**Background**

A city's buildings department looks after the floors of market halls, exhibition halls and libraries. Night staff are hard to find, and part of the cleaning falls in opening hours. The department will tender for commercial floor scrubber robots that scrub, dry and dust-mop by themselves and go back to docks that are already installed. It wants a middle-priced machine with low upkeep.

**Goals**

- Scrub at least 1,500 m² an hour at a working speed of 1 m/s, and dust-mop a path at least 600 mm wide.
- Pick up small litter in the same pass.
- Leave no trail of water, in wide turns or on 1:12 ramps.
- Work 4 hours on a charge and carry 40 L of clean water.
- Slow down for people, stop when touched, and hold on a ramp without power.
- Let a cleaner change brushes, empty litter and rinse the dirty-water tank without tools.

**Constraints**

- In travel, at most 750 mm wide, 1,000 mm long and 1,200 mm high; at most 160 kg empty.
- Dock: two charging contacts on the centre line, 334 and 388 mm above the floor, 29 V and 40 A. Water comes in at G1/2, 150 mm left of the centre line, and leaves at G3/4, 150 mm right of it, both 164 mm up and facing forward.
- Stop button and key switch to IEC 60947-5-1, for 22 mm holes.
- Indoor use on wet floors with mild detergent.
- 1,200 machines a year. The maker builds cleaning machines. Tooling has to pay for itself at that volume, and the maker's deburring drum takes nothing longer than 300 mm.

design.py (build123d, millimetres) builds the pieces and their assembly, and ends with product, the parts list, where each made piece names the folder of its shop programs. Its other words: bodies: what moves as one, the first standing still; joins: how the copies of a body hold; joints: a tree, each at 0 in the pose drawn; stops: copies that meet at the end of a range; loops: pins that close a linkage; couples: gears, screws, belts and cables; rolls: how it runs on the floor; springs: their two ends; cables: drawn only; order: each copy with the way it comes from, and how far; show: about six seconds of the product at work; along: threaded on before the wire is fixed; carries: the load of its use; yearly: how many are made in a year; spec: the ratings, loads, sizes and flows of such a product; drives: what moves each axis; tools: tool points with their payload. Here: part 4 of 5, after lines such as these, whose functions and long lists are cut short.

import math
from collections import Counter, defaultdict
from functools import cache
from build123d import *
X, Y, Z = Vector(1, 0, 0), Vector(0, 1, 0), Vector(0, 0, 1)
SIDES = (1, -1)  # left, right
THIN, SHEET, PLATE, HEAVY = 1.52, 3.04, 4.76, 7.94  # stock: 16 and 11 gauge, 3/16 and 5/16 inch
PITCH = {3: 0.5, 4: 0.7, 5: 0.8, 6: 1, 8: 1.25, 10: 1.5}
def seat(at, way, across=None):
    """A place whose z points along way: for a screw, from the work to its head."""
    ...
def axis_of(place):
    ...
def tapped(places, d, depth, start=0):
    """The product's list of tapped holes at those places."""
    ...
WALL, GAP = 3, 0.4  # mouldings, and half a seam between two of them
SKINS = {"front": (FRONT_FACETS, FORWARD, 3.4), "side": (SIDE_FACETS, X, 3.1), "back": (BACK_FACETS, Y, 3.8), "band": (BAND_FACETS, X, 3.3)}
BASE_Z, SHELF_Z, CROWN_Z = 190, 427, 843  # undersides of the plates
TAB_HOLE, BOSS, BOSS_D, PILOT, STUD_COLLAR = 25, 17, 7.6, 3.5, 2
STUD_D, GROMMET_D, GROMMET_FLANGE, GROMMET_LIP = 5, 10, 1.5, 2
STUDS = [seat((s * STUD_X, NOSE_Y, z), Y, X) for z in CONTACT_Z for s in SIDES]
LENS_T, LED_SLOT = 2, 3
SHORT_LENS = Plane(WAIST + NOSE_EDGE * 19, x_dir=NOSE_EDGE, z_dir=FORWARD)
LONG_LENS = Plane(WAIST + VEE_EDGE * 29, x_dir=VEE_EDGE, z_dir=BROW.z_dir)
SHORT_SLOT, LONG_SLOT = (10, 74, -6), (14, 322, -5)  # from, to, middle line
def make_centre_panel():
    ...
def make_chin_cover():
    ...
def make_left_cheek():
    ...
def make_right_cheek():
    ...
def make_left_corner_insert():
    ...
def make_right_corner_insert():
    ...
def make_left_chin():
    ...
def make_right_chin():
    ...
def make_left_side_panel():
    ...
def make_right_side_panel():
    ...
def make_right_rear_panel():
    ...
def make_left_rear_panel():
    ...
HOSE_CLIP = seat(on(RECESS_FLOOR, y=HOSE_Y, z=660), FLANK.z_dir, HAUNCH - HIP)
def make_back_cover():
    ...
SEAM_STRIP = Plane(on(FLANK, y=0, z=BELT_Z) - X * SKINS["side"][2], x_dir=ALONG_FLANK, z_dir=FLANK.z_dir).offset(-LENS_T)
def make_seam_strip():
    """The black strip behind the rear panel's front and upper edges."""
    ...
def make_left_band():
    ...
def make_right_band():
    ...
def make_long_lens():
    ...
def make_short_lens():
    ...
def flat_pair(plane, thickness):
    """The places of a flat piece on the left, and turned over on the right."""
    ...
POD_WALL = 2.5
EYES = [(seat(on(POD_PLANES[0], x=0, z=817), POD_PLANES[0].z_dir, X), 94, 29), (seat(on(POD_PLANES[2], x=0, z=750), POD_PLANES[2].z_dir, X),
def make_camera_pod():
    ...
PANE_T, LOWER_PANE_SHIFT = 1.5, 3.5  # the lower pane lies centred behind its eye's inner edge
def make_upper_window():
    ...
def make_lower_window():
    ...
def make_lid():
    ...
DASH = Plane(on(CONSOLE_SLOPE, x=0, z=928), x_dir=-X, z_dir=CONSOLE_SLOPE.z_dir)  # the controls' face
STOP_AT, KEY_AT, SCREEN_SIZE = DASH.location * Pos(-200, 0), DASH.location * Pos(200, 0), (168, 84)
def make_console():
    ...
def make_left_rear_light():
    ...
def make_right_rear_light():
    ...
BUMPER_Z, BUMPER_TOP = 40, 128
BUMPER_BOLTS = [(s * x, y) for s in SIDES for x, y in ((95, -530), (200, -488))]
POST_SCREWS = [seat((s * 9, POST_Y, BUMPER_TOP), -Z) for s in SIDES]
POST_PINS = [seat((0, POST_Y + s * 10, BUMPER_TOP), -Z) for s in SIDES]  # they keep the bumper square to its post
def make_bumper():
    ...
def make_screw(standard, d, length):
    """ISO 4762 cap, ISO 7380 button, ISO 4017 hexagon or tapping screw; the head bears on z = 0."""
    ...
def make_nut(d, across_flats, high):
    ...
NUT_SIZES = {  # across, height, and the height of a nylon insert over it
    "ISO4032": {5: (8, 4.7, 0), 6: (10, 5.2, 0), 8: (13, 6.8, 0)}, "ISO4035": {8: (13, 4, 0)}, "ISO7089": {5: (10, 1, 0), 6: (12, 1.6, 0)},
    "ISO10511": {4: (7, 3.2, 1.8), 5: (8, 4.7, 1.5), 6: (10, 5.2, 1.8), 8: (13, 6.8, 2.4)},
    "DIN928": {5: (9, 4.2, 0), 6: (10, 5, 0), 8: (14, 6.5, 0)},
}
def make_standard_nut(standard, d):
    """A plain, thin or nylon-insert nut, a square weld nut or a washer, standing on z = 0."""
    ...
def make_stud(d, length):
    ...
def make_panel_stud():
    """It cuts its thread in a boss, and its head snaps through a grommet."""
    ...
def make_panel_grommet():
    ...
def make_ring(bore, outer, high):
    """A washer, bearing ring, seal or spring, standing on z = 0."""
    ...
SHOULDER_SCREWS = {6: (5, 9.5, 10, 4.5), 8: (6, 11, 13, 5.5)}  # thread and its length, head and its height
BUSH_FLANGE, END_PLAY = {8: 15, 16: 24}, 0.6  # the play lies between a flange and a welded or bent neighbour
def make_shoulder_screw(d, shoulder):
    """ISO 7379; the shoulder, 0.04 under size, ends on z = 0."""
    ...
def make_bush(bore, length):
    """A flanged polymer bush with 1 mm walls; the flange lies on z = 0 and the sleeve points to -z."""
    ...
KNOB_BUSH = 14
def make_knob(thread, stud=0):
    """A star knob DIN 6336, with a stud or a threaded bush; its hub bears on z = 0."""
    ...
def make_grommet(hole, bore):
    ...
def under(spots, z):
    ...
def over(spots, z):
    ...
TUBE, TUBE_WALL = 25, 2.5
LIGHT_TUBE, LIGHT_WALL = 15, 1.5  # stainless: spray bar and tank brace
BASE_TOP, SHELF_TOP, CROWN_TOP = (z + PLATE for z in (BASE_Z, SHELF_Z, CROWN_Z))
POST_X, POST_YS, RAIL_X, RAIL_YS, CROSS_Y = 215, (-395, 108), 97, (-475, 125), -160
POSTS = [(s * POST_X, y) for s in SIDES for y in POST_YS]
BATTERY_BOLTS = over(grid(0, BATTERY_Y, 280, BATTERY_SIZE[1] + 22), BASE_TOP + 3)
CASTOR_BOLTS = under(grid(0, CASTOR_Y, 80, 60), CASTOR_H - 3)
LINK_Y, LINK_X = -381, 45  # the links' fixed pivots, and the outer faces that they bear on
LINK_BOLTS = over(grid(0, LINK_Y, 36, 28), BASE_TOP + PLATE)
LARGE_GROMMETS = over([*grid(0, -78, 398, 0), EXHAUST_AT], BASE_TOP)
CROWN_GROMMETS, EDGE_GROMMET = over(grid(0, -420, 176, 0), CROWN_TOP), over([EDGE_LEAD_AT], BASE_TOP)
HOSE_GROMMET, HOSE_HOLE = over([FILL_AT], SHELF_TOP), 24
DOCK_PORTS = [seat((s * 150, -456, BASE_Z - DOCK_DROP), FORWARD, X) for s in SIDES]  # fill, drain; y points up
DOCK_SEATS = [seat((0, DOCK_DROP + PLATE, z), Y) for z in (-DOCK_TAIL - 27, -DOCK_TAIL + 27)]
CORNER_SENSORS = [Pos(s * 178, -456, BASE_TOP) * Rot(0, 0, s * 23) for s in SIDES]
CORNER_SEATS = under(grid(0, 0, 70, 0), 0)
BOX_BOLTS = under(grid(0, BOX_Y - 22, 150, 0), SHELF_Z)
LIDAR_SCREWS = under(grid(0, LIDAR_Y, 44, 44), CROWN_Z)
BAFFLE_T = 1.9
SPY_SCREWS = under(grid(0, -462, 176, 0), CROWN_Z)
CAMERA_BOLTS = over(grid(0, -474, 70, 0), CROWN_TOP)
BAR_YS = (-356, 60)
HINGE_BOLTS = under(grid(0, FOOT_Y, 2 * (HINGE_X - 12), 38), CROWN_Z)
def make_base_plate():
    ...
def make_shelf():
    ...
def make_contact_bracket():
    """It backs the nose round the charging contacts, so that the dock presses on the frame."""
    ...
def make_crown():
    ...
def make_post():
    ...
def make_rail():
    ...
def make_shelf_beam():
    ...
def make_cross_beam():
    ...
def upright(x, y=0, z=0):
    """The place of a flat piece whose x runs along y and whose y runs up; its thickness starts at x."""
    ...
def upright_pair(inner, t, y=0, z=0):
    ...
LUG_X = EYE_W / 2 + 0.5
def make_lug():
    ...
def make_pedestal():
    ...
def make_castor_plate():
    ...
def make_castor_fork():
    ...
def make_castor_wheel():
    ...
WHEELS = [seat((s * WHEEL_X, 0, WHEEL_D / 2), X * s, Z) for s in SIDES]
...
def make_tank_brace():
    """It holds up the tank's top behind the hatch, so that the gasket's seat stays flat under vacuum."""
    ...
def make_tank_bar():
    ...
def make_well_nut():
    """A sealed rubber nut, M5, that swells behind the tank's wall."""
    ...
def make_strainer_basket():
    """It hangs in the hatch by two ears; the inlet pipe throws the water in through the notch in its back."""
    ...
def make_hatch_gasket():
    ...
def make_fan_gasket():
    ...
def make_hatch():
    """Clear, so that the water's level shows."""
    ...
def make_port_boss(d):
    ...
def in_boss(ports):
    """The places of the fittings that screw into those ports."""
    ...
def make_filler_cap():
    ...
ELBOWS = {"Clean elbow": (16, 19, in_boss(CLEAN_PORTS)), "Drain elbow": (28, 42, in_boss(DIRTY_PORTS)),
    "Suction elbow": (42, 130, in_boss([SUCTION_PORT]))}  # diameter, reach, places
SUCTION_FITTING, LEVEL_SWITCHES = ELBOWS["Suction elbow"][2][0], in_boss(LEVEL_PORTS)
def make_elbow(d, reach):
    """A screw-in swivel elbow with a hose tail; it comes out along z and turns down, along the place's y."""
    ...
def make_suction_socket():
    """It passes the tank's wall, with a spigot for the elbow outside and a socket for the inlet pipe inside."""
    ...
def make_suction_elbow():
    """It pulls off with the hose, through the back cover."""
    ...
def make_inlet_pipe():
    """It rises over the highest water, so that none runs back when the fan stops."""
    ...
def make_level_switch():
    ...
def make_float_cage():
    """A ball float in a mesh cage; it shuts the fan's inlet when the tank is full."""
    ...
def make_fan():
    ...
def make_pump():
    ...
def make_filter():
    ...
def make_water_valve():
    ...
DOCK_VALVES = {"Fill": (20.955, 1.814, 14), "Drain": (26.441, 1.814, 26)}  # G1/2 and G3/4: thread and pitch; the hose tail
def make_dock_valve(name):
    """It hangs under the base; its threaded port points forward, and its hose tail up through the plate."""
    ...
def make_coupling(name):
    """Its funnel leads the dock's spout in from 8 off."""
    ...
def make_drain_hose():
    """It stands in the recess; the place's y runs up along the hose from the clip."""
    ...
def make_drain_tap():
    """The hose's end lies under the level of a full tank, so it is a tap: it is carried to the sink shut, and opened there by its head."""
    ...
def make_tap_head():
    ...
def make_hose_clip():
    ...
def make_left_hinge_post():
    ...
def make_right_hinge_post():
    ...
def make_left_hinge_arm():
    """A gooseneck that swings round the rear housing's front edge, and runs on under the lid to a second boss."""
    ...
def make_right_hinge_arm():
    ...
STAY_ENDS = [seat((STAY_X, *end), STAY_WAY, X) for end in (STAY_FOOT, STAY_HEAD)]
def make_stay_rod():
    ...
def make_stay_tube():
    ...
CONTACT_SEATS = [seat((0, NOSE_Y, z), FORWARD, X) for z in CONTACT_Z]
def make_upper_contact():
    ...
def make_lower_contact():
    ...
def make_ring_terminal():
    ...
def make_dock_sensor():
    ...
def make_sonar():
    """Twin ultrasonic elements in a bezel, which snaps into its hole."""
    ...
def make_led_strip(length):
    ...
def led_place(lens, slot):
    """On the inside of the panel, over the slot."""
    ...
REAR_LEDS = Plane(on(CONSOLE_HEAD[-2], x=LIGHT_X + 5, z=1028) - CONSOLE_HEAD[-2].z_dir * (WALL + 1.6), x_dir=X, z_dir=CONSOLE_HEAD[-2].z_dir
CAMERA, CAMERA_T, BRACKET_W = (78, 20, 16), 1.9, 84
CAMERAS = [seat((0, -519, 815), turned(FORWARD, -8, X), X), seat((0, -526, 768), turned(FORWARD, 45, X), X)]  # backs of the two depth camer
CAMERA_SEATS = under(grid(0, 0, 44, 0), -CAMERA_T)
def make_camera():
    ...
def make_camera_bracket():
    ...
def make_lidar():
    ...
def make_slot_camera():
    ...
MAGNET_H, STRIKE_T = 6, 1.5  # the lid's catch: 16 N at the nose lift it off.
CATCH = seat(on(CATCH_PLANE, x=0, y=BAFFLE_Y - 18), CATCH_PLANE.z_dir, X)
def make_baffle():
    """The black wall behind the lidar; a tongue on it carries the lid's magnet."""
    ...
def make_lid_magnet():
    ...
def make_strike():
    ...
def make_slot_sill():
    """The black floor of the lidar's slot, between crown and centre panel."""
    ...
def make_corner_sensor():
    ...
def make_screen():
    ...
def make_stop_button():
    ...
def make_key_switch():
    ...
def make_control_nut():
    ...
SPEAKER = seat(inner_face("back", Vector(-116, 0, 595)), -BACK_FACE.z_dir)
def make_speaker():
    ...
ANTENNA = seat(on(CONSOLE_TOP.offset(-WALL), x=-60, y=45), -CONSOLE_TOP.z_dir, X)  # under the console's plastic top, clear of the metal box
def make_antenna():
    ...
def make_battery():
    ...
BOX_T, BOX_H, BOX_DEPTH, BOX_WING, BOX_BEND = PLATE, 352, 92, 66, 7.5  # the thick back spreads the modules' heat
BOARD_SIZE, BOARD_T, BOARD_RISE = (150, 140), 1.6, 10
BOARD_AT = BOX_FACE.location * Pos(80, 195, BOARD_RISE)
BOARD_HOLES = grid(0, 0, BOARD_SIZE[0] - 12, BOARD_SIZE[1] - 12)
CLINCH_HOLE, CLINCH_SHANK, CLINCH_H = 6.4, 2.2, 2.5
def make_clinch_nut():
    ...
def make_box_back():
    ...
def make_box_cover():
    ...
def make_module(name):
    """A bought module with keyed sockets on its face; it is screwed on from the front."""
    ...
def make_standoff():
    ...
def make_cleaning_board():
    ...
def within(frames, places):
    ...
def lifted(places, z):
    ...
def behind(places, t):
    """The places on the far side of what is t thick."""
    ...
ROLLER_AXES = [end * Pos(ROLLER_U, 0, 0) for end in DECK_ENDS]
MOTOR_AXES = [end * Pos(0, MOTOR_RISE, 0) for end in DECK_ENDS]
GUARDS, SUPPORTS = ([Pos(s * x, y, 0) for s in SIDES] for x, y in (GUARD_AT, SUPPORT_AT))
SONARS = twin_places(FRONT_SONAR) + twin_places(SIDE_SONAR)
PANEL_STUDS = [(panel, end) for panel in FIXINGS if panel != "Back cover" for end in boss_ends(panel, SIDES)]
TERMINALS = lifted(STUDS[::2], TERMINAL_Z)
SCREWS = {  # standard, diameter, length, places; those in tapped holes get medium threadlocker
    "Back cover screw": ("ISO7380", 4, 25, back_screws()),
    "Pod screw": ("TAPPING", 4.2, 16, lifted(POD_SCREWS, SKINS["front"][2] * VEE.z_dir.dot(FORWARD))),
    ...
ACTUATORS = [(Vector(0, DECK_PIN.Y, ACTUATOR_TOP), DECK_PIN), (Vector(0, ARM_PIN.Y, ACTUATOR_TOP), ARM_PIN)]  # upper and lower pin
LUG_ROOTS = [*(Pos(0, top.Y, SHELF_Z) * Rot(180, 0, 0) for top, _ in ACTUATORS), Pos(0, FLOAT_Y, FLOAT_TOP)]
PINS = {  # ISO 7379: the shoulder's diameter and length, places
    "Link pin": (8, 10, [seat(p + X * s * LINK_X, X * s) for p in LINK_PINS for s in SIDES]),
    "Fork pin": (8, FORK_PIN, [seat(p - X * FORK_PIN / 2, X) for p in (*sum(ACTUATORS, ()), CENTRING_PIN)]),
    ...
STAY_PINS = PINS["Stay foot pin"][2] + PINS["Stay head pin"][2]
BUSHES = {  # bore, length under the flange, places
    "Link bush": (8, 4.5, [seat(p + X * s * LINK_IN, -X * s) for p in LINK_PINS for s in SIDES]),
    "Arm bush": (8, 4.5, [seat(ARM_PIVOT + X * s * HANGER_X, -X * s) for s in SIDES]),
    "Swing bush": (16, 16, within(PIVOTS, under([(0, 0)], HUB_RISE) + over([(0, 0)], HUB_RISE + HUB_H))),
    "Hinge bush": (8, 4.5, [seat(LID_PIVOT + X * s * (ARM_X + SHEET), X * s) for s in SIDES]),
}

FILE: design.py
NUTS = {  # and washers: standard, thread, places; plain nuts on shoulder screws get medium threadlocker
    "Base nut": ("DIN928", 6, behind(BATTERY_BOLTS, 3 + PLATE) + behind(LINK_BOLTS, 2 * PLATE)),
    "Hood nut": ("DIN928", 5, behind(within(DECK_ENDS, COVER_SCREWS), COVER_T + SHEET) + behind(CRADLE_SCREWS, THIN + SHEET)),
    "Foot nut": ("DIN928", 5, behind(HINGE_BOLTS, PLATE + SHEET)),
    "Guide nut": ("DIN928", 6, STOP_NUTS),
    "Stem nut": ("DIN928", 8, behind(SUPPORTS, -BEAM_TOP)),
    "Castor nut": ("ISO10511", 8, behind(CASTOR_BOLTS, 3 + PLATE)),
    "Link nut": ("ISO4032", 6, behind(PINS["Link pin"][2], PLATE)),
    "Fork washer": ("ISO7089", 6, behind(PINS["Fork pin"][2], 0)),
    "Fork nut": ("ISO10511", 6, behind(PINS["Fork pin"][2], 1.6)),
    "Float nut": ("ISO4032", 6, behind(FLOAT_SEATS, SHEET)),
    "Buffer nut": ("ISO10511", 4, behind([DECK_BUFFER], SHEET)),
    "Nipple nut": ("ISO4035", 8, behind(NIPPLES, SHEET + LIGHT_TUBE)),
    "Skirt nut": ("ISO10511", 5, lifted(within(DECK_ENDS, SKIRT_STUDS), SKIRT_T + STRIP_T)),
    "Guard nut": ("ISO4035", 8, lifted(GUARDS, GUARD_TOP + 2)),
    "Adjuster nut": ("ISO4032", 8, lifted(SUPPORTS, DECKING_TOP + SLEEVE_PROFILE[-1][1])),
    "Hinge nut": ("ISO4032", 6, behind(PINS["Hinge pin"][2], SHEET)),
    "Lid stop nut": ("ISO10511", 5, behind(SCREWS["Lid stop"][3], SHEET)),
    "Stay nut": ("ISO4032", 5, behind(STAY_PINS, SHEET)),
    "Magnet nut": ("ISO10511", 4, behind([CATCH], BAFFLE_T)),
    "Camera bracket nut": ("ISO10511", 4, behind(CAMERA_BOLTS, PLATE + CAMERA_T)),
    "Contact washer": ("ISO7089", 5, lifted(STUDS, SKINS["front"][2])),
    "Contact nut": ("ISO4032", 5, lifted(STUDS, SKINS["front"][2] + 1)),
    "Terminal nut": ("ISO4032", 5, lifted(TERMINALS, 1)),
}


def screws(name):
    return [place * make_screw(*SCREWS[name][:3]) for place in SCREWS[name][3]]


def pins(name):
    return [place * make_shoulder_screw(*PINS[name][:2]) for place in PINS[name][2]]


def bushes(name):
    return [place * make_bush(*BUSHES[name][:2]) for place in BUSHES[name][2]]


def nuts(name):
    return [place * make_standard_nut(*NUTS[name][:2]) for place in NUTS[name][2]]


def copies(piece, places):
    return [place * piece for place in places]


if __name__ == "__main__":
    assembly = Compound(children=[
        Location() * make_base_plate(),  # Base plate-1
        Location() * make_shelf(),  # Shelf-1
        Location() * make_crown(),  # Crown-1
        *copies(make_post(), over(POSTS, BASE_TOP)),  # Post
        *copies(make_rail(), [seat((s * RAIL_X, RAIL_YS[0], BASE_Z - TUBE / 2), Y, X) for s in SIDES]),  # Rail
        *copies(make_shelf_beam(), [seat((s * POST_X, POST_YS[0] + TUBE / 2, SHELF_Z - TUBE / 2), Y, X) for s in SIDES]),  # Shelf beam
        seat((TUBE / 2 - POST_X, CROSS_Y, SHELF_Z - TUBE / 2), X, Y) * make_cross_beam(),  # Cross beam-1
        Location() * make_pedestal(),  # Pedestal-1
        *copies(make_wheel_bracket(), WHEELS),  # Wheel bracket
        *copies(make_gusset(), [seat((s * GUSSET_X, y + s * PLATE / 2, BASE_Z), -Y * s, -X * s) for s in SIDES for y in (-38, 38)]),  # Gusset
        *copies(make_hanger(), upright_pair(HANGER_X, PLATE, ARM_PIVOT.Y)),  # Hanger
        *copies(make_lug(), within(LUG_ROOTS, upright_pair(LUG_X, PLATE))),  # Lug
        *copies(make_bumper_stop(), upright_pair(STOP_X - HEAVY / 2, HEAVY)),  # Bumper stop
        Location() * make_contact_bracket(),  # Contact bracket-1
        *copies(make_grommet(40, 34), LARGE_GROMMETS),  # Large grommet
        *copies(make_grommet(20, 4), CROWN_GROMMETS + EDGE_GROMMET),  # Small grommet
        HOSE_GROMMET[0] * make_grommet(HOSE_HOLE, 16),  # Hose grommet-1
        *copies(make_panel_grommet(), [end for _, end in PANEL_STUDS]),  # Panel grommet
        Location() * make_castor_plate(),  # Castor plate-1
        Location() * make_castor_fork(),  # Castor fork-1
        Location() * make_castor_wheel(),  # Castor wheel-1
        *copies(make_axle(), WHEELS),  # Axle
        *copies(make_axle_sleeve(), WHEELS),  # Axle sleeve
        *copies(make_ring(17, 30.7, LOCK_WASHER), within(WHEELS, under([(0, 0)], BRACKET_Z - HEAVY))),  # Axle washer
        *copies(make_nut(16, 24, 14.8), within(WHEELS, under([(0, 0)], BRACKET_Z - HEAVY - LOCK_WASHER))),  # Axle nut
        *copies(make_stator_key(), within(WHEELS, [KEY_AT_AXLE])),  # Stator key
        *copies(make_wheel_stator(), WHEELS),  # Wheel stator
        *copies(make_ring(STATOR_D + 1, MAGNET_D - 0.06, 34), lifted(WHEELS, 1)),  # Wheel rotor
        *copies(make_hub_shell(), WHEELS),  # Hub shell
        *copies(make_hub_cover(), WHEELS),  # Hub cover
        *copies(make_hub_cap(), WHEELS),  # Hub cap
        *copies(make_tyre(), WHEELS),  # Tyre
        *copies(make_ring(20, 27, 12), lifted(WHEELS, -16)),  # Main bearing inner
        *copies(make_ring(27.2, 42, 12), lifted(WHEELS, -16)),  # Main bearing outer
        *copies(make_ring(15.05, 21, SHIM), lifted(WHEELS, 40 - SHIM)),  # Shim
        *copies(make_ring(15, 21.2, 9), lifted(WHEELS, 40)),  # End bearing inner
        *copies(make_ring(21.4, 32, 9), lifted(WHEELS, 40)),  # End bearing outer
        *copies(make_ring(20, 30, 7), lifted(WHEELS, -27)),  # Hub seal
        *copies(make_ring(44, 60, 2), lifted(WHEELS, -4)),  # Encoder ring
        *copies(make_encoder_head(), WHEELS),  # Encoder head
        *copies(make_brake_hub(), WHEELS),  # Brake hub
        *copies(make_brake_disc(), WHEELS),  # Brake disc
        *copies(make_brake_body(), WHEELS),  # Brake body
        Location() * make_hood(),  # Hood-1
        *copies(make_deck_side(), DECK_ENDS),  # Deck side
        *copies(make_roller_door(), DECK_ENDS),  # Roller door
        *copies(make_dowel(14), within(DECK_ENDS, DOOR_PINS)),  # Door pin
        *copies(make_knob(5, 10), within(DECK_ENDS, DOOR_KNOB)),  # Door knob
        *copies(make_tower(), upright_pair(LINK_X - PLATE, PLATE)),  # Tower
        *copies(make_roller(), ROLLER_AXES),  # Roller brush
        *copies(make_roller_shaft(), ROLLER_AXES),  # Roller shaft
        *copies(make_bearing_housing(), within(DECK_ENDS, HOUSINGS)),  # Bearing housing
        *copies(make_ring(12, 17.1, 8), lifted(within(DECK_ENDS, HOUSINGS), SEAL_W - 16)),  # Roller bearing inner
        *copies(make_ring(17.3, 28, 8), lifted(within(DECK_ENDS, HOUSINGS), SEAL_W - 16)),  # Roller bearing outer
        *copies(make_ring(14, 28, SEAL_W), lifted(within(DECK_ENDS, HOUSINGS), -16)),  # Roller seal
        *copies(make_brush_motor(), MOTOR_AXES),  # Brush motor
        *copies(make_brush_motor_shaft(), MOTOR_AXES),  # Brush motor shaft
        *copies(make_motor_pulley(), lifted(MOTOR_AXES, PULLEY_Z)),  # Motor pulley
        *copies(make_set_screw(), within(lifted(MOTOR_AXES, PULLEY_Z), [SET_SCREW])),  # Set screw
        *copies(make_roller_pulley(), lifted(ROLLER_AXES, PULLEY_Z)),  # Roller pulley
        *copies(make_ring(2.4, 4, 30), within(ROLLER_AXES, [seat((0, -15, PULLEY_Z + 6), Y)])),  # Pulley pin
        *copies(make_belt(), lifted(DECK_ENDS, PULLEY_Z + 1.5)),  # Belt
        *copies(make_belt_cover(), DECK_ENDS),  # Belt cover
        *copies(make_thumb_screw(), within(DECK_ENDS, COVER_SCREWS)),  # Belt cover screw
        *copies(make_belt_guard(), DECK_ENDS),  # Belt guard
        *copies(make_stud(5, 15), within(DECK_ENDS, SKIRT_STUDS)),  # Skirt stud
        *copies(make_skirt(), lifted(DECK_ENDS, COVER_X)),  # Skirt
        *copies(make_skirt_strip(), lifted(DECK_ENDS, COVER_X + SKIRT_T)),  # Skirt strip
        Location() * make_spray_bar(),  # Spray bar-1
        *copies(make_tube_plug(), [seat((s * SPRAY_L / 2, SPRAY_Y, SPRAY_Z), X * s, Y) for s in SIDES]),  # Tube plug
        *copies(make_feed_nipple(), NIPPLES),  # Feed nipple
        Pos(0, 0, FLOAT_TOP - PLATE) * make_pressure_plate(),  # Pressure plate-1
        *copies(make_deck_spring(), FLOAT_SEATS),  # Deck spring
        DECK_BUFFER * make_deck_buffer(),  # Deck buffer-1
        Location() * make_debris_tray(),  # Debris tray-1
        Location() * make_tray_cradle(),  # Tray cradle-1
        *copies(make_link_bracket(), [Pos(0, LINK_Y, 0) * Rot(0, 0, a) for a in (0, 180)]),  # Link bracket
        *copies(make_link_arm(), within(LINKS, upright_pair(LINK_IN, PLATE))),  # Link arm
        *copies(make_link_tube(), within(LINKS, [upright(-LINK_IN, LINK_L / 2)])),  # Link tube
        *copies(make_actuator_housing(), [Pos(top) for top, _ in ACTUATORS]),  # Actuator
        *copies(make_actuator_rod(), [Pos(low) for _, low in ACTUATORS]),  # Actuator rod
        *copies(make_lift_arm(), upright_pair(LUG_X, PLATE)),  # Lift arm
        seat(ARM_PIVOT, X) * make_cross_shaft(),  # Cross shaft-1
        Pos(0, SWING_Y, HUB_Z) * make_swing_hub(),  # Swing hub-1
        *copies(make_swing_pivot(), PIVOTS),  # Swing pivot
        *copies(make_ring(8.4, 24, 2), lifted(PIVOTS, HUB_H + 2.2)),  # Pivot washer
        Pos(0, 0, DECKING_TOP) * make_swing_plate(),  # Swing plate-1
        PIVOTS[1] * Pos(0, 0, HUB_RISE) * make_rocker_hub(),  # Rocker hub-1
        PIVOTS[1] * Pos(0, 0, -HEAVY) * make_rocker_lug(),  # Rocker lug-1
        Pos(0, 0, DECKING_TOP) * make_rocker_plate(),  # Rocker plate-1
        CENTRING_AT * make_centring_spring(),  # Centring spring-1
        *copies(make_stud(8, 20), lifted(MOUNT_KNOBS, -HEAVY)),  # Mount stud
        *copies(make_knob(8), MOUNT_KNOBS),  # Squeegee knob
        Location() * make_squeegee_beam(),  # Squeegee beam-1
        Pos(0, 0, BEAM_TOP) * make_squeegee_plate(),  # Squeegee plate-1
        Location() * make_rear_blade(),  # Rear blade-1
        Location() * make_front_blade(),  # Front blade-1
        Location() * make_rear_band(),  # Rear band-1
        Location() * make_front_band(),  # Front band-1
        *copies(make_guard_post(), lifted(GUARDS, DECKING_TOP)),  # Guard post
        *copies(make_guard_roller(), lifted(GUARDS, GUARD_Z)),  # Guard roller
        *copies(make_ring(8.4, 24, 2), lifted(GUARDS, GUARD_TOP)),  # Guard washer
        *copies(make_wing_screw(), lifted(GUARDS, WING_Z)),  # Wing screw
        *copies(make_support_fork(), SUPPORTS),  # Support fork
        *copies(make_support_wheel(), SUPPORTS),  # Support wheel
        *copies(make_adjuster_sleeve(), lifted(SUPPORTS, DECKING_TOP)),  # Adjuster sleeve
        *copies(make_knob(8), lifted(SUPPORTS, STEM_TOP - KNOB_BUSH)),  # Adjuster knob
        Location() * make_bumper_guide(),  # Bumper guide-1
        *copies(make_slide_rail(), RAILS),  # Slide rail
        *copies(make_slide_block(), BLOCKS),  # Slide block
        Location() * make_carriage(),  # Carriage-1
        *copies(make_bumper_spring(), SPRING_SEATS),  # Bumper spring
        *copies(make_bumper_switch(), SWITCHES),  # Bumper switch
        *copies(make_nut(12, 17, 4), SWITCHES + behind(SWITCHES, SHEET)),  # Switch nut
        Location() * make_mop_column(),  # Mop column-1
        Location() * make_mop_post(),  # Mop post-1
        Pos(0, 0, BUMPER_TOP) * make_bumper_carrier(),  # Bumper carrier-1
        *copies(make_dowel(16), behind(POST_PINS, 0)),  # Post pin
        Location() * make_bumper(),  # Bumper-1
        Location() * make_edge_switch(),  # Edge switch-1
        Location() * make_edge_strip(),  # Edge strip-1
        *copies(make_mop_spacer(), over(BUMPER_BOLTS, SPACER_Z)),  # Mop spacer
        Pos(0, 0, MOP_Z - SHEET) * make_mop_plate(),  # Mop plate-1
        Location() * make_mop(),  # Mop-1
        Location() * make_centre_panel(),  # Centre panel-1
        Location() * make_chin_cover(),  # Chin cover-1
        Location() * make_left_cheek(),  # Left cheek-1
        Location() * make_right_cheek(),  # Right cheek-1
        Location() * make_left_corner_insert(),  # Left corner insert-1
        Location() * make_right_corner_insert(),  # Right corner insert-1
        Location() * make_left_chin(),  # Left chin-1
        Location() * make_right_chin(),  # Right chin-1
        Location() * make_left_side_panel(),  # Left side panel-1
        Location() * make_right_side_panel(),  # Right side panel-1
        Location() * make_left_rear_panel(),  # Left rear panel-1
        Location() * make_right_rear_panel(),  # Right rear panel-1
        *copies(make_seam_strip(), flat_pair(SEAM_STRIP, LENS_T)),  # Seam strip
        Location() * make_back_cover(),  # Back cover-1
        Location() * make_left_band(),  # Left band-1
        Location() * make_right_band(),  # Right band-1
        *copies(make_panel_stud(), lifted([end for _, end in PANEL_STUDS], -GROMMET_FLANGE)),  # Panel stud
        Location() * make_camera_pod(),  # Camera pod-1
        EYES[0][0] * Pos(0, 0, -POD_WALL - PANE_T) * make_upper_window(),  # Upper window-1
        EYES[1][0] * Pos(0, -LOWER_PANE_SHIFT, -POD_WALL - PANE_T) * make_lower_window(),  # Lower window-1
        Location() * make_lid(),  # Lid-1
        Location() * make_console(),  # Console-1
        Location() * make_left_rear_light(),  # Left rear light-1
        Location() * make_right_rear_light(),  # Right rear light-1
        *copies(make_long_lens(), flat_pair(LONG_LENS, LENS_T)),  # Long lens
        *copies(make_short_lens(), flat_pair(SHORT_LENS, LENS_T)),  # Short lens

        *copies(make_led_strip(LONG_SLOT[1] - LONG_SLOT[0]), flat_pair(led_place(LONG_LENS, LONG_SLOT), 1.6)),  # Long LED strip
        *copies(make_led_strip(SHORT_SLOT[1] - SHORT_SLOT[0]), flat_pair(led_place(SHORT_LENS, SHORT_SLOT), 1.6)),  # Short LED strip
        *copies(make_led_strip(20), flat_pair(REAR_LEDS, 1.6)),  # Rear LED strip
        CONTACT_SEATS[0] * make_upper_contact(),  # Upper contact-1
        CONTACT_SEATS[1] * make_lower_contact(),  # Lower contact-1
        *copies(make_stud(5, 16), STUDS),  # Contact stud
        *copies(make_ring_terminal(), TERMINALS),  # Ring terminal
        CONTACT_SEATS[0] * make_dock_sensor(),  # Dock sensor-1
        *copies(make_sonar(), SONARS),  # Ultrasonic sensor
        *copies(make_corner_sensor(), CORNER_SENSORS),  # Corner sensor
        Location() * make_camera_bracket(),  # Camera bracket-1
        *copies(make_camera(), CAMERAS),  # Depth camera
        Location() * make_lidar(),  # Lidar-1
        *copies(make_slot_camera(), [Pos(p.position + Z * PLATE) for p in SPY_SCREWS]),  # Slot camera
        Location() * make_baffle(),  # Baffle-1
        Pos(0, 0, CROWN_TOP) * make_slot_sill(),  # Slot sill-1
        CATCH * make_lid_magnet(),  # Lid magnet-1
        CATCH * Pos(0, 0, MAGNET_H + 0.2) * make_strike(),  # Strike-1
        Location() * make_left_hinge_post(),  # Left hinge post-1
        Location() * make_right_hinge_post(),  # Right hinge post-1
        Location() * make_left_hinge_arm(),  # Left hinge arm-1
        Location() * make_right_hinge_arm(),  # Right hinge arm-1
        STAY_ENDS[0] * make_stay_rod(),  # Stay rod-1
        STAY_ENDS[1] * make_stay_tube(),  # Stay tube-1
        STAY_PINS[0] * make_ring(6.2, 10, 9.5),  # Stay foot spacer-1
        STAY_PINS[1] * make_ring(6.2, 10, 5),  # Stay head spacer-1
        DASH.location * make_screen(),  # Screen-1
        STOP_AT * make_stop_button(),  # Stop button-1
        KEY_AT * make_key_switch(),  # Key switch-1
        *copies(make_control_nut(), lifted([STOP_AT, KEY_AT], -WALL - 6)),  # Control nut
        SPEAKER * make_speaker(),  # Speaker-1
        ANTENNA * make_antenna(),  # Antenna-1
        Location() * make_clean_tank(),  # Clean tank-1
        Location() * make_recovery_tank(),  # Recovery tank-1
        *copies(make_tank_bar(), over([(0, y) for y in BAR_YS], CROWN_TOP)),  # Tank bar
        *copies(make_port_boss(PORT_BOSSES["Small boss"][0]), PORT_BOSSES["Small boss"][1]),  # Small boss
        *copies(make_port_boss(PORT_BOSSES["Drain boss"][0]), DIRTY_PORTS),  # Drain boss
        SUCTION_PORT * make_port_boss(PORT_BOSSES["Suction boss"][0]),  # Suction boss-1
        Location() * make_tank_brace(),  # Tank brace-1
        FILLER * make_filler_cap(),  # Filler cap-1
        Pos(0, HATCH_Y, TANK_TOP) * make_strainer_basket(),  # Strainer basket-1
        SUCTION_FITTING * make_suction_socket(),  # Suction socket-1
        SUCTION_FITTING * make_inlet_pipe(),  # Inlet pipe-1
        Pos(0, HATCH_Y, TANK_TOP + WELL_FLANGE - GASKET_T) * make_hatch_gasket(),  # Hatch gasket-1
        Pos(0, HATCH_Y, TANK_TOP + WELL_FLANGE) * make_hatch(),  # Hatch-1
        *copies(make_knob(5, 30), HATCH_KNOBS),  # Hatch knob
        *copies(make_well_nut(), WELL_NUTS),  # Well nut
        Pos(FAN_AT) * make_float_cage(),  # Float cage-1
        Pos(FAN_AT + Z * (WELL_FLANGE - FAN_GASKET_T)) * make_fan_gasket(),  # Fan gasket-1
        Pos(FAN_AT + Z * WELL_FLANGE) * make_fan(),  # Vacuum fan-1
        *copies(make_elbow(*ELBOWS["Clean elbow"][:2]), in_boss(CLEAN_PORTS)),  # Clean elbow
        *copies(make_elbow(*ELBOWS["Drain elbow"][:2]), in_boss(DIRTY_PORTS)),  # Drain elbow
        SUCTION_FITTING * make_suction_elbow(),  # Suction elbow-1
        *copies(make_level_switch(), LEVEL_SWITCHES),  # Level switch
        Location() * make_pump(),  # Pump-1
        Location() * make_water_valve(),  # Water valve-1
        Location() * make_filter(),  # Filter-1
        DOCK_PORTS[0] * make_dock_valve("Fill"),  # Fill valve-1
        DOCK_PORTS[1] * make_dock_valve("Drain"),  # Drain valve-1
        DOCK_PORTS[0] * make_coupling("Fill"),  # Fill coupling-1
        DOCK_PORTS[1] * make_coupling("Drain"),  # Drain coupling-1
        HOSE_CLIP * make_drain_hose(),  # Drain hose-1
        HOSE_CLIP * make_drain_tap(),  # Drain tap-1
        HOSE_CLIP * make_tap_head(),  # Tap head-1
        HOSE_CLIP * make_hose_clip(),  # Hose clip-1
        Location() * make_battery(),  # Battery-1
        Location() * make_box_back(),  # Box back-1
        *copies(make_clinch_nut(), over([tuple(p.position)[:2] for p in BOX_BOLTS], SHELF_TOP + BOX_T)),  # Clinch nut
        Location() * make_box_cover(),  # Box cover-1
        Location() * make_module("Computer"),  # Computer-1
        Location() * make_module("Wheel driver"),  # Wheel driver-1
        Location() * make_module("Converter"),  # Converter-1
        Location() * make_module("Contactor"),  # Contactor-1
        Location() * make_module("Fuse box"),  # Fuse box-1
        Location() * make_module("Branch fuse box"),  # Branch fuse box-1
        Location() * make_module("Dock relay"),  # Dock relay-1
        Location() * make_module("Safety relay"),  # Safety relay-1
        *copies(make_standoff(), within([BOARD_AT], over(BOARD_HOLES, -BOARD_RISE))),  # Standoff
        BOARD_AT * make_cleaning_board(),  # Cleaning board-1
        *bushes("Link bush"),  # Link bush
        *bushes("Arm bush"),  # Arm bush
        *bushes("Swing bush"),  # Swing bush
        *bushes("Hinge bush"),  # Hinge bush
        *pins("Link pin"),  # Link pin
        *pins("Fork pin"),  # Fork pin
        *pins("Arm pin"),  # Arm pin
        *pins("Float pin"),  # Float pin
        *pins("Mop pin"),  # Mop pin
        *pins("Centring post"),  # Centring post
        *pins("Hinge pin"),  # Hinge pin
        *pins("Stay foot pin"),  # Stay foot pin
        *pins("Stay head pin"),  # Stay head pin
        *screws("Back cover screw"),  # Back cover screw
        *screws("Pod screw"),  # Pod screw
        *screws("Console screw"),  # Console screw
        *screws("Lid screw"),  # Lid screw
        *screws("Hose clip screw"),  # Hose clip screw
        *screws("Hinge bolt"),  # Hinge bolt
        *screws("Lid stop"),  # Lid stop
        *screws("Castor bolt"),  # Castor bolt
        *screws("Hub screw"),  # Hub screw
        *screws("Hub cap screw"),  # Hub cap screw
        *screws("Brake disc screw"),  # Brake disc screw
        *screws("Brake screw"),  # Brake screw
        *screws("Housing screw"),  # Housing screw
        *screws("Motor screw"),  # Motor screw
        *screws("Belt guard screw"),  # Belt guard screw
        *screws("Cradle screw"),  # Cradle screw
        *screws("Link bracket bolt"),  # Link bracket bolt
        *screws("Blade screw"),  # Blade screw
        *screws("Beam screw"),  # Beam screw
        *screws("Swing stop"),  # Swing stop
        *screws("Pivot screw"),  # Pivot screw
        *screws("Guide screw"),  # Guide screw
        *screws("Carriage screw"),  # Carriage screw
        *screws("Spring guide"),  # Spring guide
        *screws("Column screw"),  # Column screw
        *screws("Post screw"),  # Post screw
        *screws("Carrier screw"),  # Carrier screw
        *screws("Contact bracket screw"),  # Contact bracket screw
        *screws("Dock valve screw"),  # Dock valve screw
        *screws("Water unit screw"),  # Water unit screw
        *screws("Corner sensor screw"),  # Corner sensor screw
        *screws("Battery bolt"),  # Battery bolt
        *screws("Module screw"),  # Module screw
        *screws("Board screw"),  # Board screw
        *screws("Box screw"),  # Box screw
        *screws("Box bolt"),  # Box bolt
        *screws("Camera screw"),  # Camera screw
        *screws("Camera bracket screw"),  # Camera bracket screw
        *screws("Crown screw"),  # Crown screw
        *screws("Baffle screw"),  # Baffle screw
        *screws("Tank bar screw"),  # Tank bar screw
        *screws("Brace screw"),  # Brace screw
        *screws("Fan screw"),  # Fan screw
        *nuts("Base nut"),  # Base nut
        *nuts("Hood nut"),  # Hood nut
        *nuts("Foot nut"),  # Foot nut
        *nuts("Guide nut"),  # Guide nut
        *nuts("Stem nut"),  # Stem nut
        *nuts("Castor nut"),  # Castor nut
        *nuts("Link nut"),  # Link nut
        *nuts("Fork washer"),  # Fork washer
        *nuts("Fork nut"),  # Fork nut
        *nuts("Float nut"),  # Float nut
        *nuts("Buffer nut"),  # Buffer nut
        *nuts("Nipple nut"),  # Nipple nut
        *nuts("Skirt nut"),  # Skirt nut
        *nuts("Guard nut"),  # Guard nut
        *nuts("Adjuster nut"),  # Adjuster nut
        *nuts("Hinge nut"),  # Hinge nut
        *nuts("Lid stop nut"),  # Lid stop nut
        *nuts("Stay nut"),  # Stay nut
        *nuts("Magnet nut"),  # Magnet nut
        *nuts("Camera bracket nut"),  # Camera bracket nut
        *nuts("Contact washer"),  # Contact washer
        *nuts("Contact nut"),  # Contact nut
        *nuts("Terminal nut"),  # Terminal nut
    ])


# ---------------------------------------------------------------- product

GREY, DARK_GREY, BLACK, GLOW, RED = "#787d84 paint", "#4a4e54 paint", "#17181a plastic", "#19e3f2 plastic", "#c3202a rubber"
STEEL, STAINLESS, ALUMINIUM, FRAME_BLACK = "mild steel S235", "stainless steel 304", "aluminium 6061-T6", "#141517 paint"


def made(material, finish, *names, **more):
    return {name: {"folder": name.lower().replace(" ", "_"), "material": material, "finish": finish, **more} for name in names}


def bought(what, material, finish, **grams):
    return {name.replace("_", " "): {"bought": what, "material": material, "finish": finish, "grams": g} for name, g in grams.items()}


def male(d, start, end, pitch=None):
    return {"male": True, "d": d, "pitch": pitch or PITCH[d], "from": start, "to": end}


def female(d, start, end, pitch=None):
    return {**male(d, start, end, pitch), "male": False}


PIECES = {
    **made(STEEL, FRAME_BLACK, "Base plate", "Shelf", "Crown", "Post", "Rail", "Shelf beam", "Cross beam", "Pedestal", "Wheel bracket", "Gusset",
        "Hanger", "Lug", "Bumper stop", "Contact bracket"),
    **made(STEEL, FRAME_BLACK, "Hood", "Deck side", "Roller door", "Tower", "Pressure plate", "Belt cover", "Link bracket", "Link arm",
        "Link tube", "Lift arm", "Cross shaft", "Swing hub"),
    **made(STEEL, FRAME_BLACK, "Bumper guide", "Bumper carrier", "Camera bracket", "Baffle", "Tank bar", "Left hinge post", "Right hinge post",
        "Left hinge arm", "Right hinge arm"),
    **made("alloy steel 42CrMo4", "zinc steel", "Axle", "Axle sleeve"),  # from bar that is hardened and tempered as sold
    **made(STAINLESS, "stainless steel", "Roller shaft", "Skirt strip", "Swing pivot", "Swing plate", "Rear band", "Front band", "Mop plate",
        "Rocker hub", "Rocker lug", "Rocker plate", "Spray bar", "Tray cradle", "Tank brace"),
    **made(STAINLESS, "#8b8e92 paint", "Squeegee plate", "Guard post"),
    **made(ALUMINIUM, "aluminium", "Hub shell", "Hub cover", "Hub cap", "Bearing housing", "Carriage", "Mop spacer"),
    **made("aluminium 5052-H32", "aluminium", "Box back", "Box cover"),
    **made("aluminium A356", "#8b8e92 paint", "Squeegee beam"),
    **made("acetal (POM)", "#8b8e92 plastic", "Guard roller", "Adjuster sleeve"),
    **made("ABS", GREY, "Centre panel", "Chin cover", "Left cheek", "Right cheek", "Left side panel", "Right side panel", "Left rear panel",
        "Right rear panel", "Back cover", "Camera pod", "Lid", "Console", "Bumper"),
    **made("ABS", DARK_GREY, "Left chin", "Right chin"),
    **made("ABS", BLACK, "Left band", "Right band", "Left corner insert", "Right corner insert", "Seam strip", "Slot sill"),
    **made("acrylic", GLOW, "Long lens", "Short lens", "Left rear light", "Right rear light"),
    **made("acrylic", BLACK, "Upper window", "Lower window"),  # clear to infrared
    **made("acrylic", "clear", "Hatch"),
    **made("copper", "#7d5340 copper", "Upper contact", "Lower contact"),
    **made("HDPE", "#2b2d30 plastic", "Clean tank", "Recovery tank"),
    **made("PP", BLACK, "Debris tray", "Strainer basket", "Belt guard"),
    **made("rubber NR", RED, "Skirt", "Rear blade", "Front blade"),
    **made("rubber NR", "black rubber", "Tyre"),
    **made("rubber EPDM", "black rubber", "Edge strip"),
    **made("foam", "black rubber", "Hatch gasket", "Fan gasket"),  # closed-cell EPDM
    **made("spring steel", "zinc steel", *SPRINGS),
    **made("FR4", "green", "Cleaning board"),
    **bought("swivel castor, top plate 100 x 85, 80 x 30 polyurethane, 120 kg", "steel", "blackened steel", Castor_plate=295, Castor_fork=256,
        Castor_wheel=190),
    **bought("frameless outer-rotor motor 24 V 200 W with Hall sensors, 114 x 34", "steel, copper and NdFeB", "steel", Wheel_stator=1450,
        Wheel_rotor=530),
    **{name: {"bought": f"BEARING {size}"} for part, size in (("Main", 6004), ("End", 6002), ("Roller", 6001))
        for name in (f"{part} bearing inner", f"{part} bearing outer")},  # 2RS
    **bought("parallel key DIN6885 A 6 x 6 x 20", "steel C45", "steel", Stator_key=5.3),
    **bought("shim ring DIN 988 15 x 21 x 0.3", "steel", "steel", Shim=0.4),
    **bought("radial shaft seal 20 x 30 x 7", "rubber NBR", "black rubber", Hub_seal=5),
    **bought("magnetic encoder ring 44 x 60, 64 poles", "ferrite", "black", Encoder_ring=12),
    **bought("magnetic encoder read head 5 V, 4096 counts", "plastic", BLACK, Encoder_head=3),
    **bought("sealed spring-applied brake 24 V 12 W, 12 N m, IP65, two friction faces, with hand release", "steel", "zinc steel", Brake_body=1150,
        Brake_disc=130),
    **bought("splined hub for a 12 N m brake", "steel", "zinc steel", Brake_hub=50),
    **bought("wedge-locking washer pair M16, 17 x 30.7 x 3.4, DIN 25201", "steel", "zinc steel", Axle_washer=13),
    **bought("roller brush 80 x 488, nylon bristles, 14 hexagon bore", "nylon", "#303236 plastic", Roller_brush=850),
    **bought("dc gear motor 24 V 150 W, 7.5 A, planetary 4.3:1, 700 rpm, 1.86 N m, IP65, 64 x 128", "steel", FRAME_BLACK, Brush_motor=2080,
        Brush_motor_shaft=48),
    **bought("timing pulley HTD 5M, 20 teeth, 9 mm belt, bore 8, with hub", "aluminium", "aluminium", Motor_pulley=25),
    **bought("timing pulley HTD 5M, 24 teeth, 9 mm belt, bore 12", "aluminium", "aluminium", Roller_pulley=32),
    **bought("spring pin ISO 8752 4 x 30", "spring steel", "blackened steel", Pulley_pin=2),
    **bought("timing belt HTD 5M, 9 wide, endless, 335 long", "rubber", "black rubber", Belt=13),
    **bought("radial shaft seal 14 x 28 x 7, with a stainless spring", "rubber NBR", "black rubber", Roller_seal=5),
    **bought("banjo screw M8 x 24 with hose tail", "brass", "brass", Feed_nipple=18),
    **bought("sealing plug for square tube 15 x 1.5", "LDPE", BLACK, Tube_plug=2),
    **bought("knurled thumb screw DIN 653 M5 x 10", "stainless steel", "stainless steel", Belt_cover_screw=11),
    **bought("star knob 25, M5x10 stud, DIN 6336", "PA6", BLACK, Door_knob=8),
    **bought("star knob 25, M5x30 stud, DIN 6336", "PA6", BLACK, Hatch_knob=11),
    **bought("star knob 40, M8 threaded bush, DIN 6336", "PA6", BLACK, Squeegee_knob=20, Adjuster_knob=20),
    **bought("weld stud M5 x 15", STEEL, "zinc steel", Skirt_stud=2),
    **bought("weld stud M8 x 20", STAINLESS, "stainless steel", Mount_stud=8),
    **bought("screw-in panel stud 4.2 with a 5 mm snap head, 60 N", "PA6", BLACK, Panel_stud=0.5),
    **bought("snap grommet for a 5 mm stud, for a 10 hole in 4.8 plate", "rubber EPDM", "black rubber", Panel_grommet=0.7),
    **bought("profile rail and carriage miniature 15, long, 74 long, tapped M4 from below, 6.37 kN", "stainless steel", "stainless steel",
        Slide_rail=78, Slide_block=92),
    **bought("electric linear actuator 24 V 2 A, 500 N, 12 mm/s, stroke 75, self-locking, with potentiometer and adjustable end switches",
        "aluminium and steel", "aluminium", Actuator=720, Actuator_rod=230),
    **bought("electric column actuator 24 V 1 A, 200 N, stroke 20, guided and self-locking, with end switches", "aluminium and steel",
        "#2a2b2e paint", Mop_column=420, Mop_post=380),
    **bought("washer ISO 7093 M8", "stainless steel", "stainless steel", Pivot_washer=6, Guard_washer=6),
    **bought(f"wing screw DIN 316 M8 x {WING_L}", "stainless steel", "stainless steel", Wing_screw=24),
    **bought("fixed castor 40 x 16 polyurethane on a stem M8 x 95", "stainless steel", "stainless steel", Support_fork=70, Support_wheel=22),
    **bought("rubber buffer 15 x 15, M4 stud 10", "rubber", "black rubber", Deck_buffer=6),
    **bought("inductive safety switch M12 x 40, 24 V, normally closed, 10 mm on all metals", "stainless steel", "stainless steel", Bumper_switch=22),
    **bought("safety contact ribbon 6 x 1.2, 24 V, with an 8k2 end resistor", "rubber EPDM", "black rubber", Edge_switch=14),
    **bought("sensor nut M12 x 1", "brass", "chrome", Switch_nut=4),
    **bought("microfibre dust mop 670 with adhesive hook tape", "cloth", "#45474b cloth", Mop=220),
    **bought("adhesive LED strip 24 V 3 W, cyan", "FR4", GLOW, Long_LED_strip=7),
    **bought("adhesive LED strip 24 V 0.6 W, cyan", "FR4", GLOW, Short_LED_strip=2, Rear_LED_strip=1),
    **bought("weld stud M5 x 16, copper", "copper", "copper", Contact_stud=3),
    **bought("flag ring terminal M5, 10 mm2", "copper", "copper", Ring_terminal=3),
    **bought("infrared dock receiver 5 V", "plastic", BLACK, Dock_sensor=5),
    **bought("twin ultrasonic sensor 5 V with snap bezel", "ABS", "#9a9fa6 plastic", Ultrasonic_sensor=22),
    **bought("wide-angle depth sensor 12 V 3 W", "plastic", BLACK, Corner_sensor=310),
    **bought("stereo depth camera, USB 5 V 2 W", "aluminium", BLACK, Depth_camera=55),
    **bought("safety lidar 12 V 4 W, 25 m, Ethernet and two safety outputs", "plastic", BLACK, Lidar=190),
    **bought("colour camera, USB 5 V 1 W", "plastic", "#2c2c30 plastic", Slot_camera=20),
    **bought("gas spring with eyes 6/15, stroke 40, length 145, 150 N", "steel", "blackened steel", Stay_rod=23, Stay_tube=45),
    **bought("pot magnet 20 x 6 with an M4 stud, 20 N across its gap", "steel and ferrite", "zinc steel", Lid_magnet=11),
    **bought("adhesive strike plate 26 x 1.5", "steel", "zinc steel", Strike=6),
    **bought("spacer sleeve 6.2 x 10", "nylon", "white plastic", Stay_foot_spacer=1, Stay_head_spacer=1),
    **bought("touch screen 7 inch, 12 V 5 W, with adhesive gasket", "glass", BLACK, Screen=260),
    **bought("emergency stop button 22 mm, two normally closed contacts", "plastic", "#c3202a plastic", Stop_button=60),
    **bought("key switch 22 mm, two poles, 24 V 3 A", "plastic", "chrome", Key_switch=55),
    **bought("panel nut M22 x 1", "plastic", BLACK, Control_nut=3),
    **bought("speaker 66 mm, 8 ohm 5 W", "steel", BLACK, Speaker=90),
    **bought("adhesive Wi-Fi and 4G antenna 80 x 20, with coaxial lead and SMA plug", "FR4", BLACK, Antenna=4),
    **bought("vented snap-in tank cap 40", "HDPE", "#2060c0 plastic", Filler_cap=18),
    **bought("sealed well nut M5 with a 6 mm flange", "rubber EPDM", "black rubber", Well_nut=4),
    **bought("ball float shut-off in a mesh cage 42", "PP", "white plastic", Float_cage=45),
    **bought("brushless bypass vacuum fan 24 V 300 W, 14 kPa, with speed input and hose outlet", "aluminium and plastic", "aluminium", Vacuum_fan=1400),
    **bought("spin-weld boss M16 x 1.5", "HDPE", "#2b2d30 plastic", Small_boss=2),
    **bought("spin-weld boss M28 x 1.5", "HDPE", "#2b2d30 plastic", Drain_boss=3),
    **bought("spin-weld boss M42 x 1.5", "HDPE", "#2b2d30 plastic", Suction_boss=4),
    **bought("swivel elbow M16 x 1.5 with O-ring and hose tail", "PP", BLACK, Clean_elbow=9),
    **bought("swivel elbow M28 x 1.5 with O-ring and hose tail", "PP", BLACK, Drain_elbow=22),
    **bought("tank connector M42 x 1.5 with O-ring", "PVC", BLACK, Suction_socket=25),
    **bought("slip-on elbow 42 with O-ring, for 38 hose", "PP", BLACK, Suction_elbow=62),
    **bought("float level switch 24 V 1 A, M16 x 1.5, with O-ring", "PP", "white plastic", Level_switch=20),
    **bought("diaphragm pump 24 V 25 W, 2 l/min", "plastic and steel", BLACK, Pump=620),
    **bought("water filter 80 mesh with shut-off valve", "PP", "white plastic", Filter=140),
    **bought("solenoid valve 24 V 5 W", "plastic", BLACK, Water_valve=130, Fill_valve=130),
    **bought("motor ball valve 24 V 5 W, DN20, two wires, shuts by itself without power", "plastic", BLACK, Drain_valve=280),
    **bought("dry-break dock coupling G1/2", "PP", BLACK, Fill_coupling=20),
    **bought("dry-break dock coupling G3/4", "PP", BLACK, Drain_coupling=28),
    **bought("ribbed drain hose 25 with cuff", "rubber", "black rubber", Drain_hose=200),
    **bought("quarter-turn hose-end tap 22, with detents", "PVC", BLACK, Drain_tap=30, Tap_head=60),
    **bought("pipe clip 22, tapped M5", "PP", BLACK, Hose_clip=4),
    **bought("lithium iron phosphate battery 25.6 V 100 Ah, 100 A, IP65, with protection and thermistor", "steel case", "#1d2a44 paint",
        Battery=21000),
    **bought("fanless computer 12 V 25 W with IMU, CAN, Wi-Fi and 4G", "aluminium", FRAME_BLACK, Computer=1100),
    **bought("dual brushless servo driver 24 V, 2 x 30 A, CAN, with safe stop, speed and direction", "aluminium", "aluminium", Wheel_driver=520),
    **bought("dc converter 24 to 12 V 8 A", "aluminium", "aluminium", Converter=240),
    **bought("dc contactor 24 V 100 A", "plastic", BLACK, Contactor=330),
    **bought("fuse box 32 V, with a minus bar and fuses of 80, 50, 7.5 and 3 A", "plastic", BLACK, Fuse_box=180),
    **bought("fuse box 32 V, with a minus bar and fuses of 40, 25 and 15 A", "plastic", BLACK, Branch_fuse_box=150),
    **bought("charging relay 24 V 50 A", "plastic", BLACK, Dock_relay=120),
    **bought("configurable two-channel safety relay 24 V, with six inputs, three outputs and a data link", "plastic", "#e0c020 plastic", Safety_relay=200),
    **bought("self-clinching nut M5", "steel", "zinc steel", Clinch_nut=1),
    **bought("rubber grommet for a 20 hole", "rubber", "black rubber", Small_grommet=3),
    **bought("rubber grommet for a 24 hole", "rubber", "black rubber", Hose_grommet=3),
    **bought("rubber grommet for a 40 hole", "rubber", "black rubber", Large_grommet=7),
    **bought("PVC pipe 37 x 2 with a 45 degree bend, 290 long", "PVC", "#8b8e92 plastic", Inlet_pipe=90),
    **bought("hexagon standoff M3 x 10, male and female", "brass", "brass", Standoff=2),
    "Axle nut": {"bought": "ISO4032 M16x1.5"},
    "Door pin": {"bought": "ISO2338 6x14", "finish": "stainless steel"},
    "Post pin": {"bought": "ISO2338 6x16", "finish": "stainless steel"},
    "Set screw": {"bought": "ISO4026 M4x5"},
    **{name: {"bought": f"{standard} M{d}", "finish": "stainless steel"} for name, (standard, d, _) in NUTS.items() if standard != "DIN928"},
    **{name: {"bought": f"square weld nut DIN 928 M{d}", "material": STAINLESS if name == "Stem nut" else STEEL, "finish": "steel",
        "threads": [female(d, (0, 0, 0), (0, 0, NUT_SIZES[standard][d][1]))]} for name, (standard, d, _) in NUTS.items() if standard == "DIN928"},
    **{name: {"bought": f"{standard} {'' if standard == 'TAPPING' else 'M'}{d}x{length}",
        "finish": "blackened steel" if name == "Carrier screw" else "stainless steel"} for name, (standard, d, length, _) in SCREWS.items()},
    **{name: {"bought": f"shoulder screw {d} x {length}, M{size}, ISO 7379", "material": "stainless steel", "finish": "stainless steel",
        "threads": [male(size, (0, 0, 0), (0, 0, -thread))]} for name, (d, length, _) in PINS.items() for size, thread, *_ in [SHOULDER_SCREWS[d]]},
    **{name: {"bought": f"flanged plain bush {bore} x {bore + 2} x {length + 1}, flange {BUSH_FLANGE[bore]}, plastic", "material": "acetal (POM)",
        "finish": "#d8d0a8 plastic"} for name, (bore, length, _) in BUSHES.items()},
}
PIECES["Belt"]["flexible"] = True
for name, threads in {
    "Axle": [male(16, (0, 0, AXLE_END), (0, 0, BRACKET_Z - 3), 1.5)],
    "Brake body": tapped(BRAKE_SCREWS, 5, 12, HEAVY),
    "Brush motor": tapped([Pos(0, -MOTOR_RISE) * p for p in MOTOR_SCREWS], 5, 9, PLATE),
    "Feed nipple": [male(8, (0, 0, -14), (0, 0, -NIPPLE_L))],
    **{name: [male(5, (0, 0, 0), (0, 0, -10))] for name in ("Door knob", "Belt cover screw")},
    "Lid magnet": [male(4, (0, 0, 0), (0, 0, -8))],
    **{name: [female(d, (0, 0, PORT_FLANGE), (0, 0, PORT_FLANGE - PORT_THREAD), PORT_PITCH)] for name, (d, _) in PORT_BOSSES.items()},
    **{name: [male(PORT_BOSSES[boss][0], (0, 0, 0), (0, 0, -PORT_THREAD), PORT_PITCH)] for name, boss in (("Clean elbow", "Small boss"),
        ("Level switch", "Small boss"), ("Drain elbow", "Drain boss"), ("Suction socket", "Suction boss"))},
    "Hatch knob": [male(5, (0, 0, 0), (0, 0, -30))],
    **{name: [female(8, (0, 0, 0), (0, 0, KNOB_BUSH))] for name in ("Squeegee knob", "Adjuster knob")},
    "Skirt stud": [male(5, (0, 0, 1), (0, 0, 15))],
    "Mount stud": [male(8, (0, 0, 1), (0, 0, 20))],
    "Panel stud": [male(4.2, (0, 0, -STUD_COLLAR), (0, 0, -STUD_COLLAR - 12), -1.4)],
    "Slide rail": tapped(RAIL_THREADS, 4, 8),
    "Slide block": tapped(over(BLOCK_HOLES, SLIDE_H), 3, 4),
    "Motor pulley": tapped([SET_SCREW], 4, 5, -0.5),
    "Wing screw": [male(8, (0, 0, 0), (0, 0, -WING_L))],
    "Support fork": [male(8, (0, 0, SUPPORT_D + 7), (0, 0, STEM_TOP))],
    "Mop post": tapped(POST_SCREWS, 6, 16, SHEET),
    "Deck buffer": [male(4, (0, 0, 0), (0, 0, -10))],
    "Clinch nut": [female(5, (0, 0, -CLINCH_SHANK), (0, 0, CLINCH_H))],
    "Bumper switch": [male(12, (0, 0, SWITCH_TIP + 5), (0, 0, SWITCH_TIP + SWITCH_L), 1)],
    "Switch nut": [female(12, (0, 0, 0), (0, 0, 4), 1)],
    "Contact stud": [male(5, (0, 0, 1), (0, 0, 16))],
    "Corner sensor": tapped(CORNER_SEATS, 4, 10),
    "Depth camera": tapped(CAMERA_SEATS, 3, 6, CAMERA_T),
    "Lidar": tapped(LIDAR_SCREWS, 4, 10, PLATE),
    "Slot camera": [female(4, (0, 0, 0), (0, 0, 10))],
    "Stop button": [male(22, (0, 0, 0), (0, 0, -42), 1)],
    "Key switch": [male(22, (0, 0, 0), (0, 0, -42), 1)],
    "Control nut": [female(22, (0, 0, 0), (0, 0, 6), 1)],
    "Well nut": [female(5, (0, 0, WELL_FLANGE), (0, 0, -18))],
    "Hose clip": [female(5, (0, 0, 0), (0, 0, 13))],
    "Standoff": [male(3, (0, 0, 0), (0, 0, -4)), female(3, (0, 0, BOARD_RISE), (0, 0, BOARD_RISE - 7))],
    **{f"{name} valve": [male(d, (0, 0, 0), (0, 0, 14), pitch), *tapped(DOCK_SEATS, 4, 12, PLATE)] for name, (d, pitch, _) in DOCK_VALVES.items()},
    **{f"{name} coupling": [female(d, (0, 0, 0), (0, 0, 16), pitch)] for name, (d, pitch, _) in DOCK_VALVES.items()},
}.items():
    PIECES[name] = {**PIECES[name], "threads": threads}


def named(piece, *numbers):
    return [f"{piece}-{n}" for n in numbers or (1,)]


def each(number, *pieces):
    return [f"{piece}-{number}" for piece in pieces]


SMALL_PARTS = {**SCREWS, **PINS, **BUSHES, **NUTS}


def share(piece, part=0, parts=1):
    """The copies of a screw, pin, bush or nut, or one of their equal shares."""
    count = len(SMALL_PARTS[piece][-1]) // parts
    return named(piece, *range(part * count + 1, (part + 1) * count + 1))


def put(what, way=None, travel=0, **more):
    return {"put": [what] if isinstance(what, str) else what, **({"from": way, "travel": travel} if way is not None else {}), **more}


def fit(piece, part=0, parts=1, extra=0, then=()):
    """The steps that bring screws, pins, bushes or nuts in along their axes, one by one; then is the rest of their way from outside."""
    spec, steps = SMALL_PARTS[piece], []
    for copy in share(piece, part, parts):
        way, travel = axis_of(spec[-1][int(copy.rpartition("-")[2]) - 1]), spec[-2] + (13 if piece in PINS else 6 if piece in NUTS else 3) + extra
        steps.append(put(copy, path=[way * travel, *then]) if then else put(copy, way, travel))
    return steps


def aside(name, *steps):
    return {"group": name, "steps": list(steps)}


def joined(how, *pairs):
    return [[a, b, how] for a, b in pairs]


HANDS = ((1, "left", 1), (2, "right", -1))  # copy number, name, side

def wheel_steps(n, hand, side):
    out = X * side
    return [
        aside(f"{hand} stator", put(f"Axle-{n}"), put(f"Stator key-{n}", Z, 10), put(f"Wheel stator-{n}", out, 60),
            put(f"Encoder head-{n}", -out, 30), put(f"Shim-{n}", out, 20)),
        aside(f"{hand} hub shell", put(f"Hub shell-{n}"), put(f"Wheel rotor-{n}", -out, 50),
            put(each(n, "End bearing inner", "End bearing outer"), -out, 65), put(f"Tyre-{n}", out, 60)),
        # Seal and cap go on last: a tube backs each bearing's inner ring while the axle is pushed through it.
        aside(f"{hand} wheel", put(f"Hub cover-{n}"), put(each(n, "Main bearing inner", "Main bearing outer"), out, 20),
            put(f"Encoder ring-{n}", out, 10), put(f"@{hand} stator", out, 90), put(f"@{hand} hub shell", out, 70), *fit("Hub screw", n - 1, 2),
            put(f"Hub seal-{n}", -out, 70), put(f"Hub cap-{n}", out, 15), *fit("Hub cap screw", n - 1, 2), put(f"Brake hub-{n}", -out, 60),
            *fit("Brake disc screw", n - 1, 2), put(f"Axle sleeve-{n}", -out, 55), put(each(n, "Brake disc", "Brake body"), -out, 70)),
        put(f"@{hand} wheel", out, 180), put(f"Axle washer-{n}", -out, 22), put(f"Axle nut-{n}", -out, 20), *fit("Brake screw", n - 1, 2),
    ]


def bearing_steps(k, way):
    return [put(each(k, "Roller bearing inner", "Roller bearing outer"), way, 25), put(f"Roller seal-{k}", way, 15)]


def drive_steps(n, side):
    """The shaft comes in with its fixed bearing, and gets its motor, belt and guard."""
    out, fixed = X * side, 2 * n - 1
    return [
        aside(f"shaft {n}", put(f"Bearing housing-{fixed}"), *bearing_steps(fixed, -out), put(f"Roller shaft-{n}", -out, 50)),
        put(f"@shaft {n}", out, 540), *fit("Housing screw", fixed - 1, 4),
        put(each(n, "Brush motor", "Brush motor shaft"), path=[-out * 26, Z * 100]), *fit("Motor screw", n - 1, 2),
        put(each(n, "Motor pulley", "Roller pulley"), out, 25), put(f"Set screw-{n}", Y * side, 10), put(f"Pulley pin-{n}", -Z, 55),
        put(f"Belt-{n}", in_place="wound"),  # looped over the pulleys with the motor slid down
        put(f"Belt guard-{n}", out, 30), *fit("Belt guard screw", n - 1, 2),
    ]


def brush_steps(n, side):
    """The brush slides on from the other end, and the door and the cover there shut it in."""
    out, far, loose = -X * side, 3 - n, 6 - 2 * n
    return [
        put(f"Roller brush-{n}", out, 520),
        aside(f"door {far}", put(f"Roller door-{far}"), put(f"Bearing housing-{loose}", out, 25), *bearing_steps(loose, -out),
            *fit("Housing screw", loose - 1, 4)), put(f"@door {far}", out, 45), put(f"Door knob-{far}", out, 15),
    ]
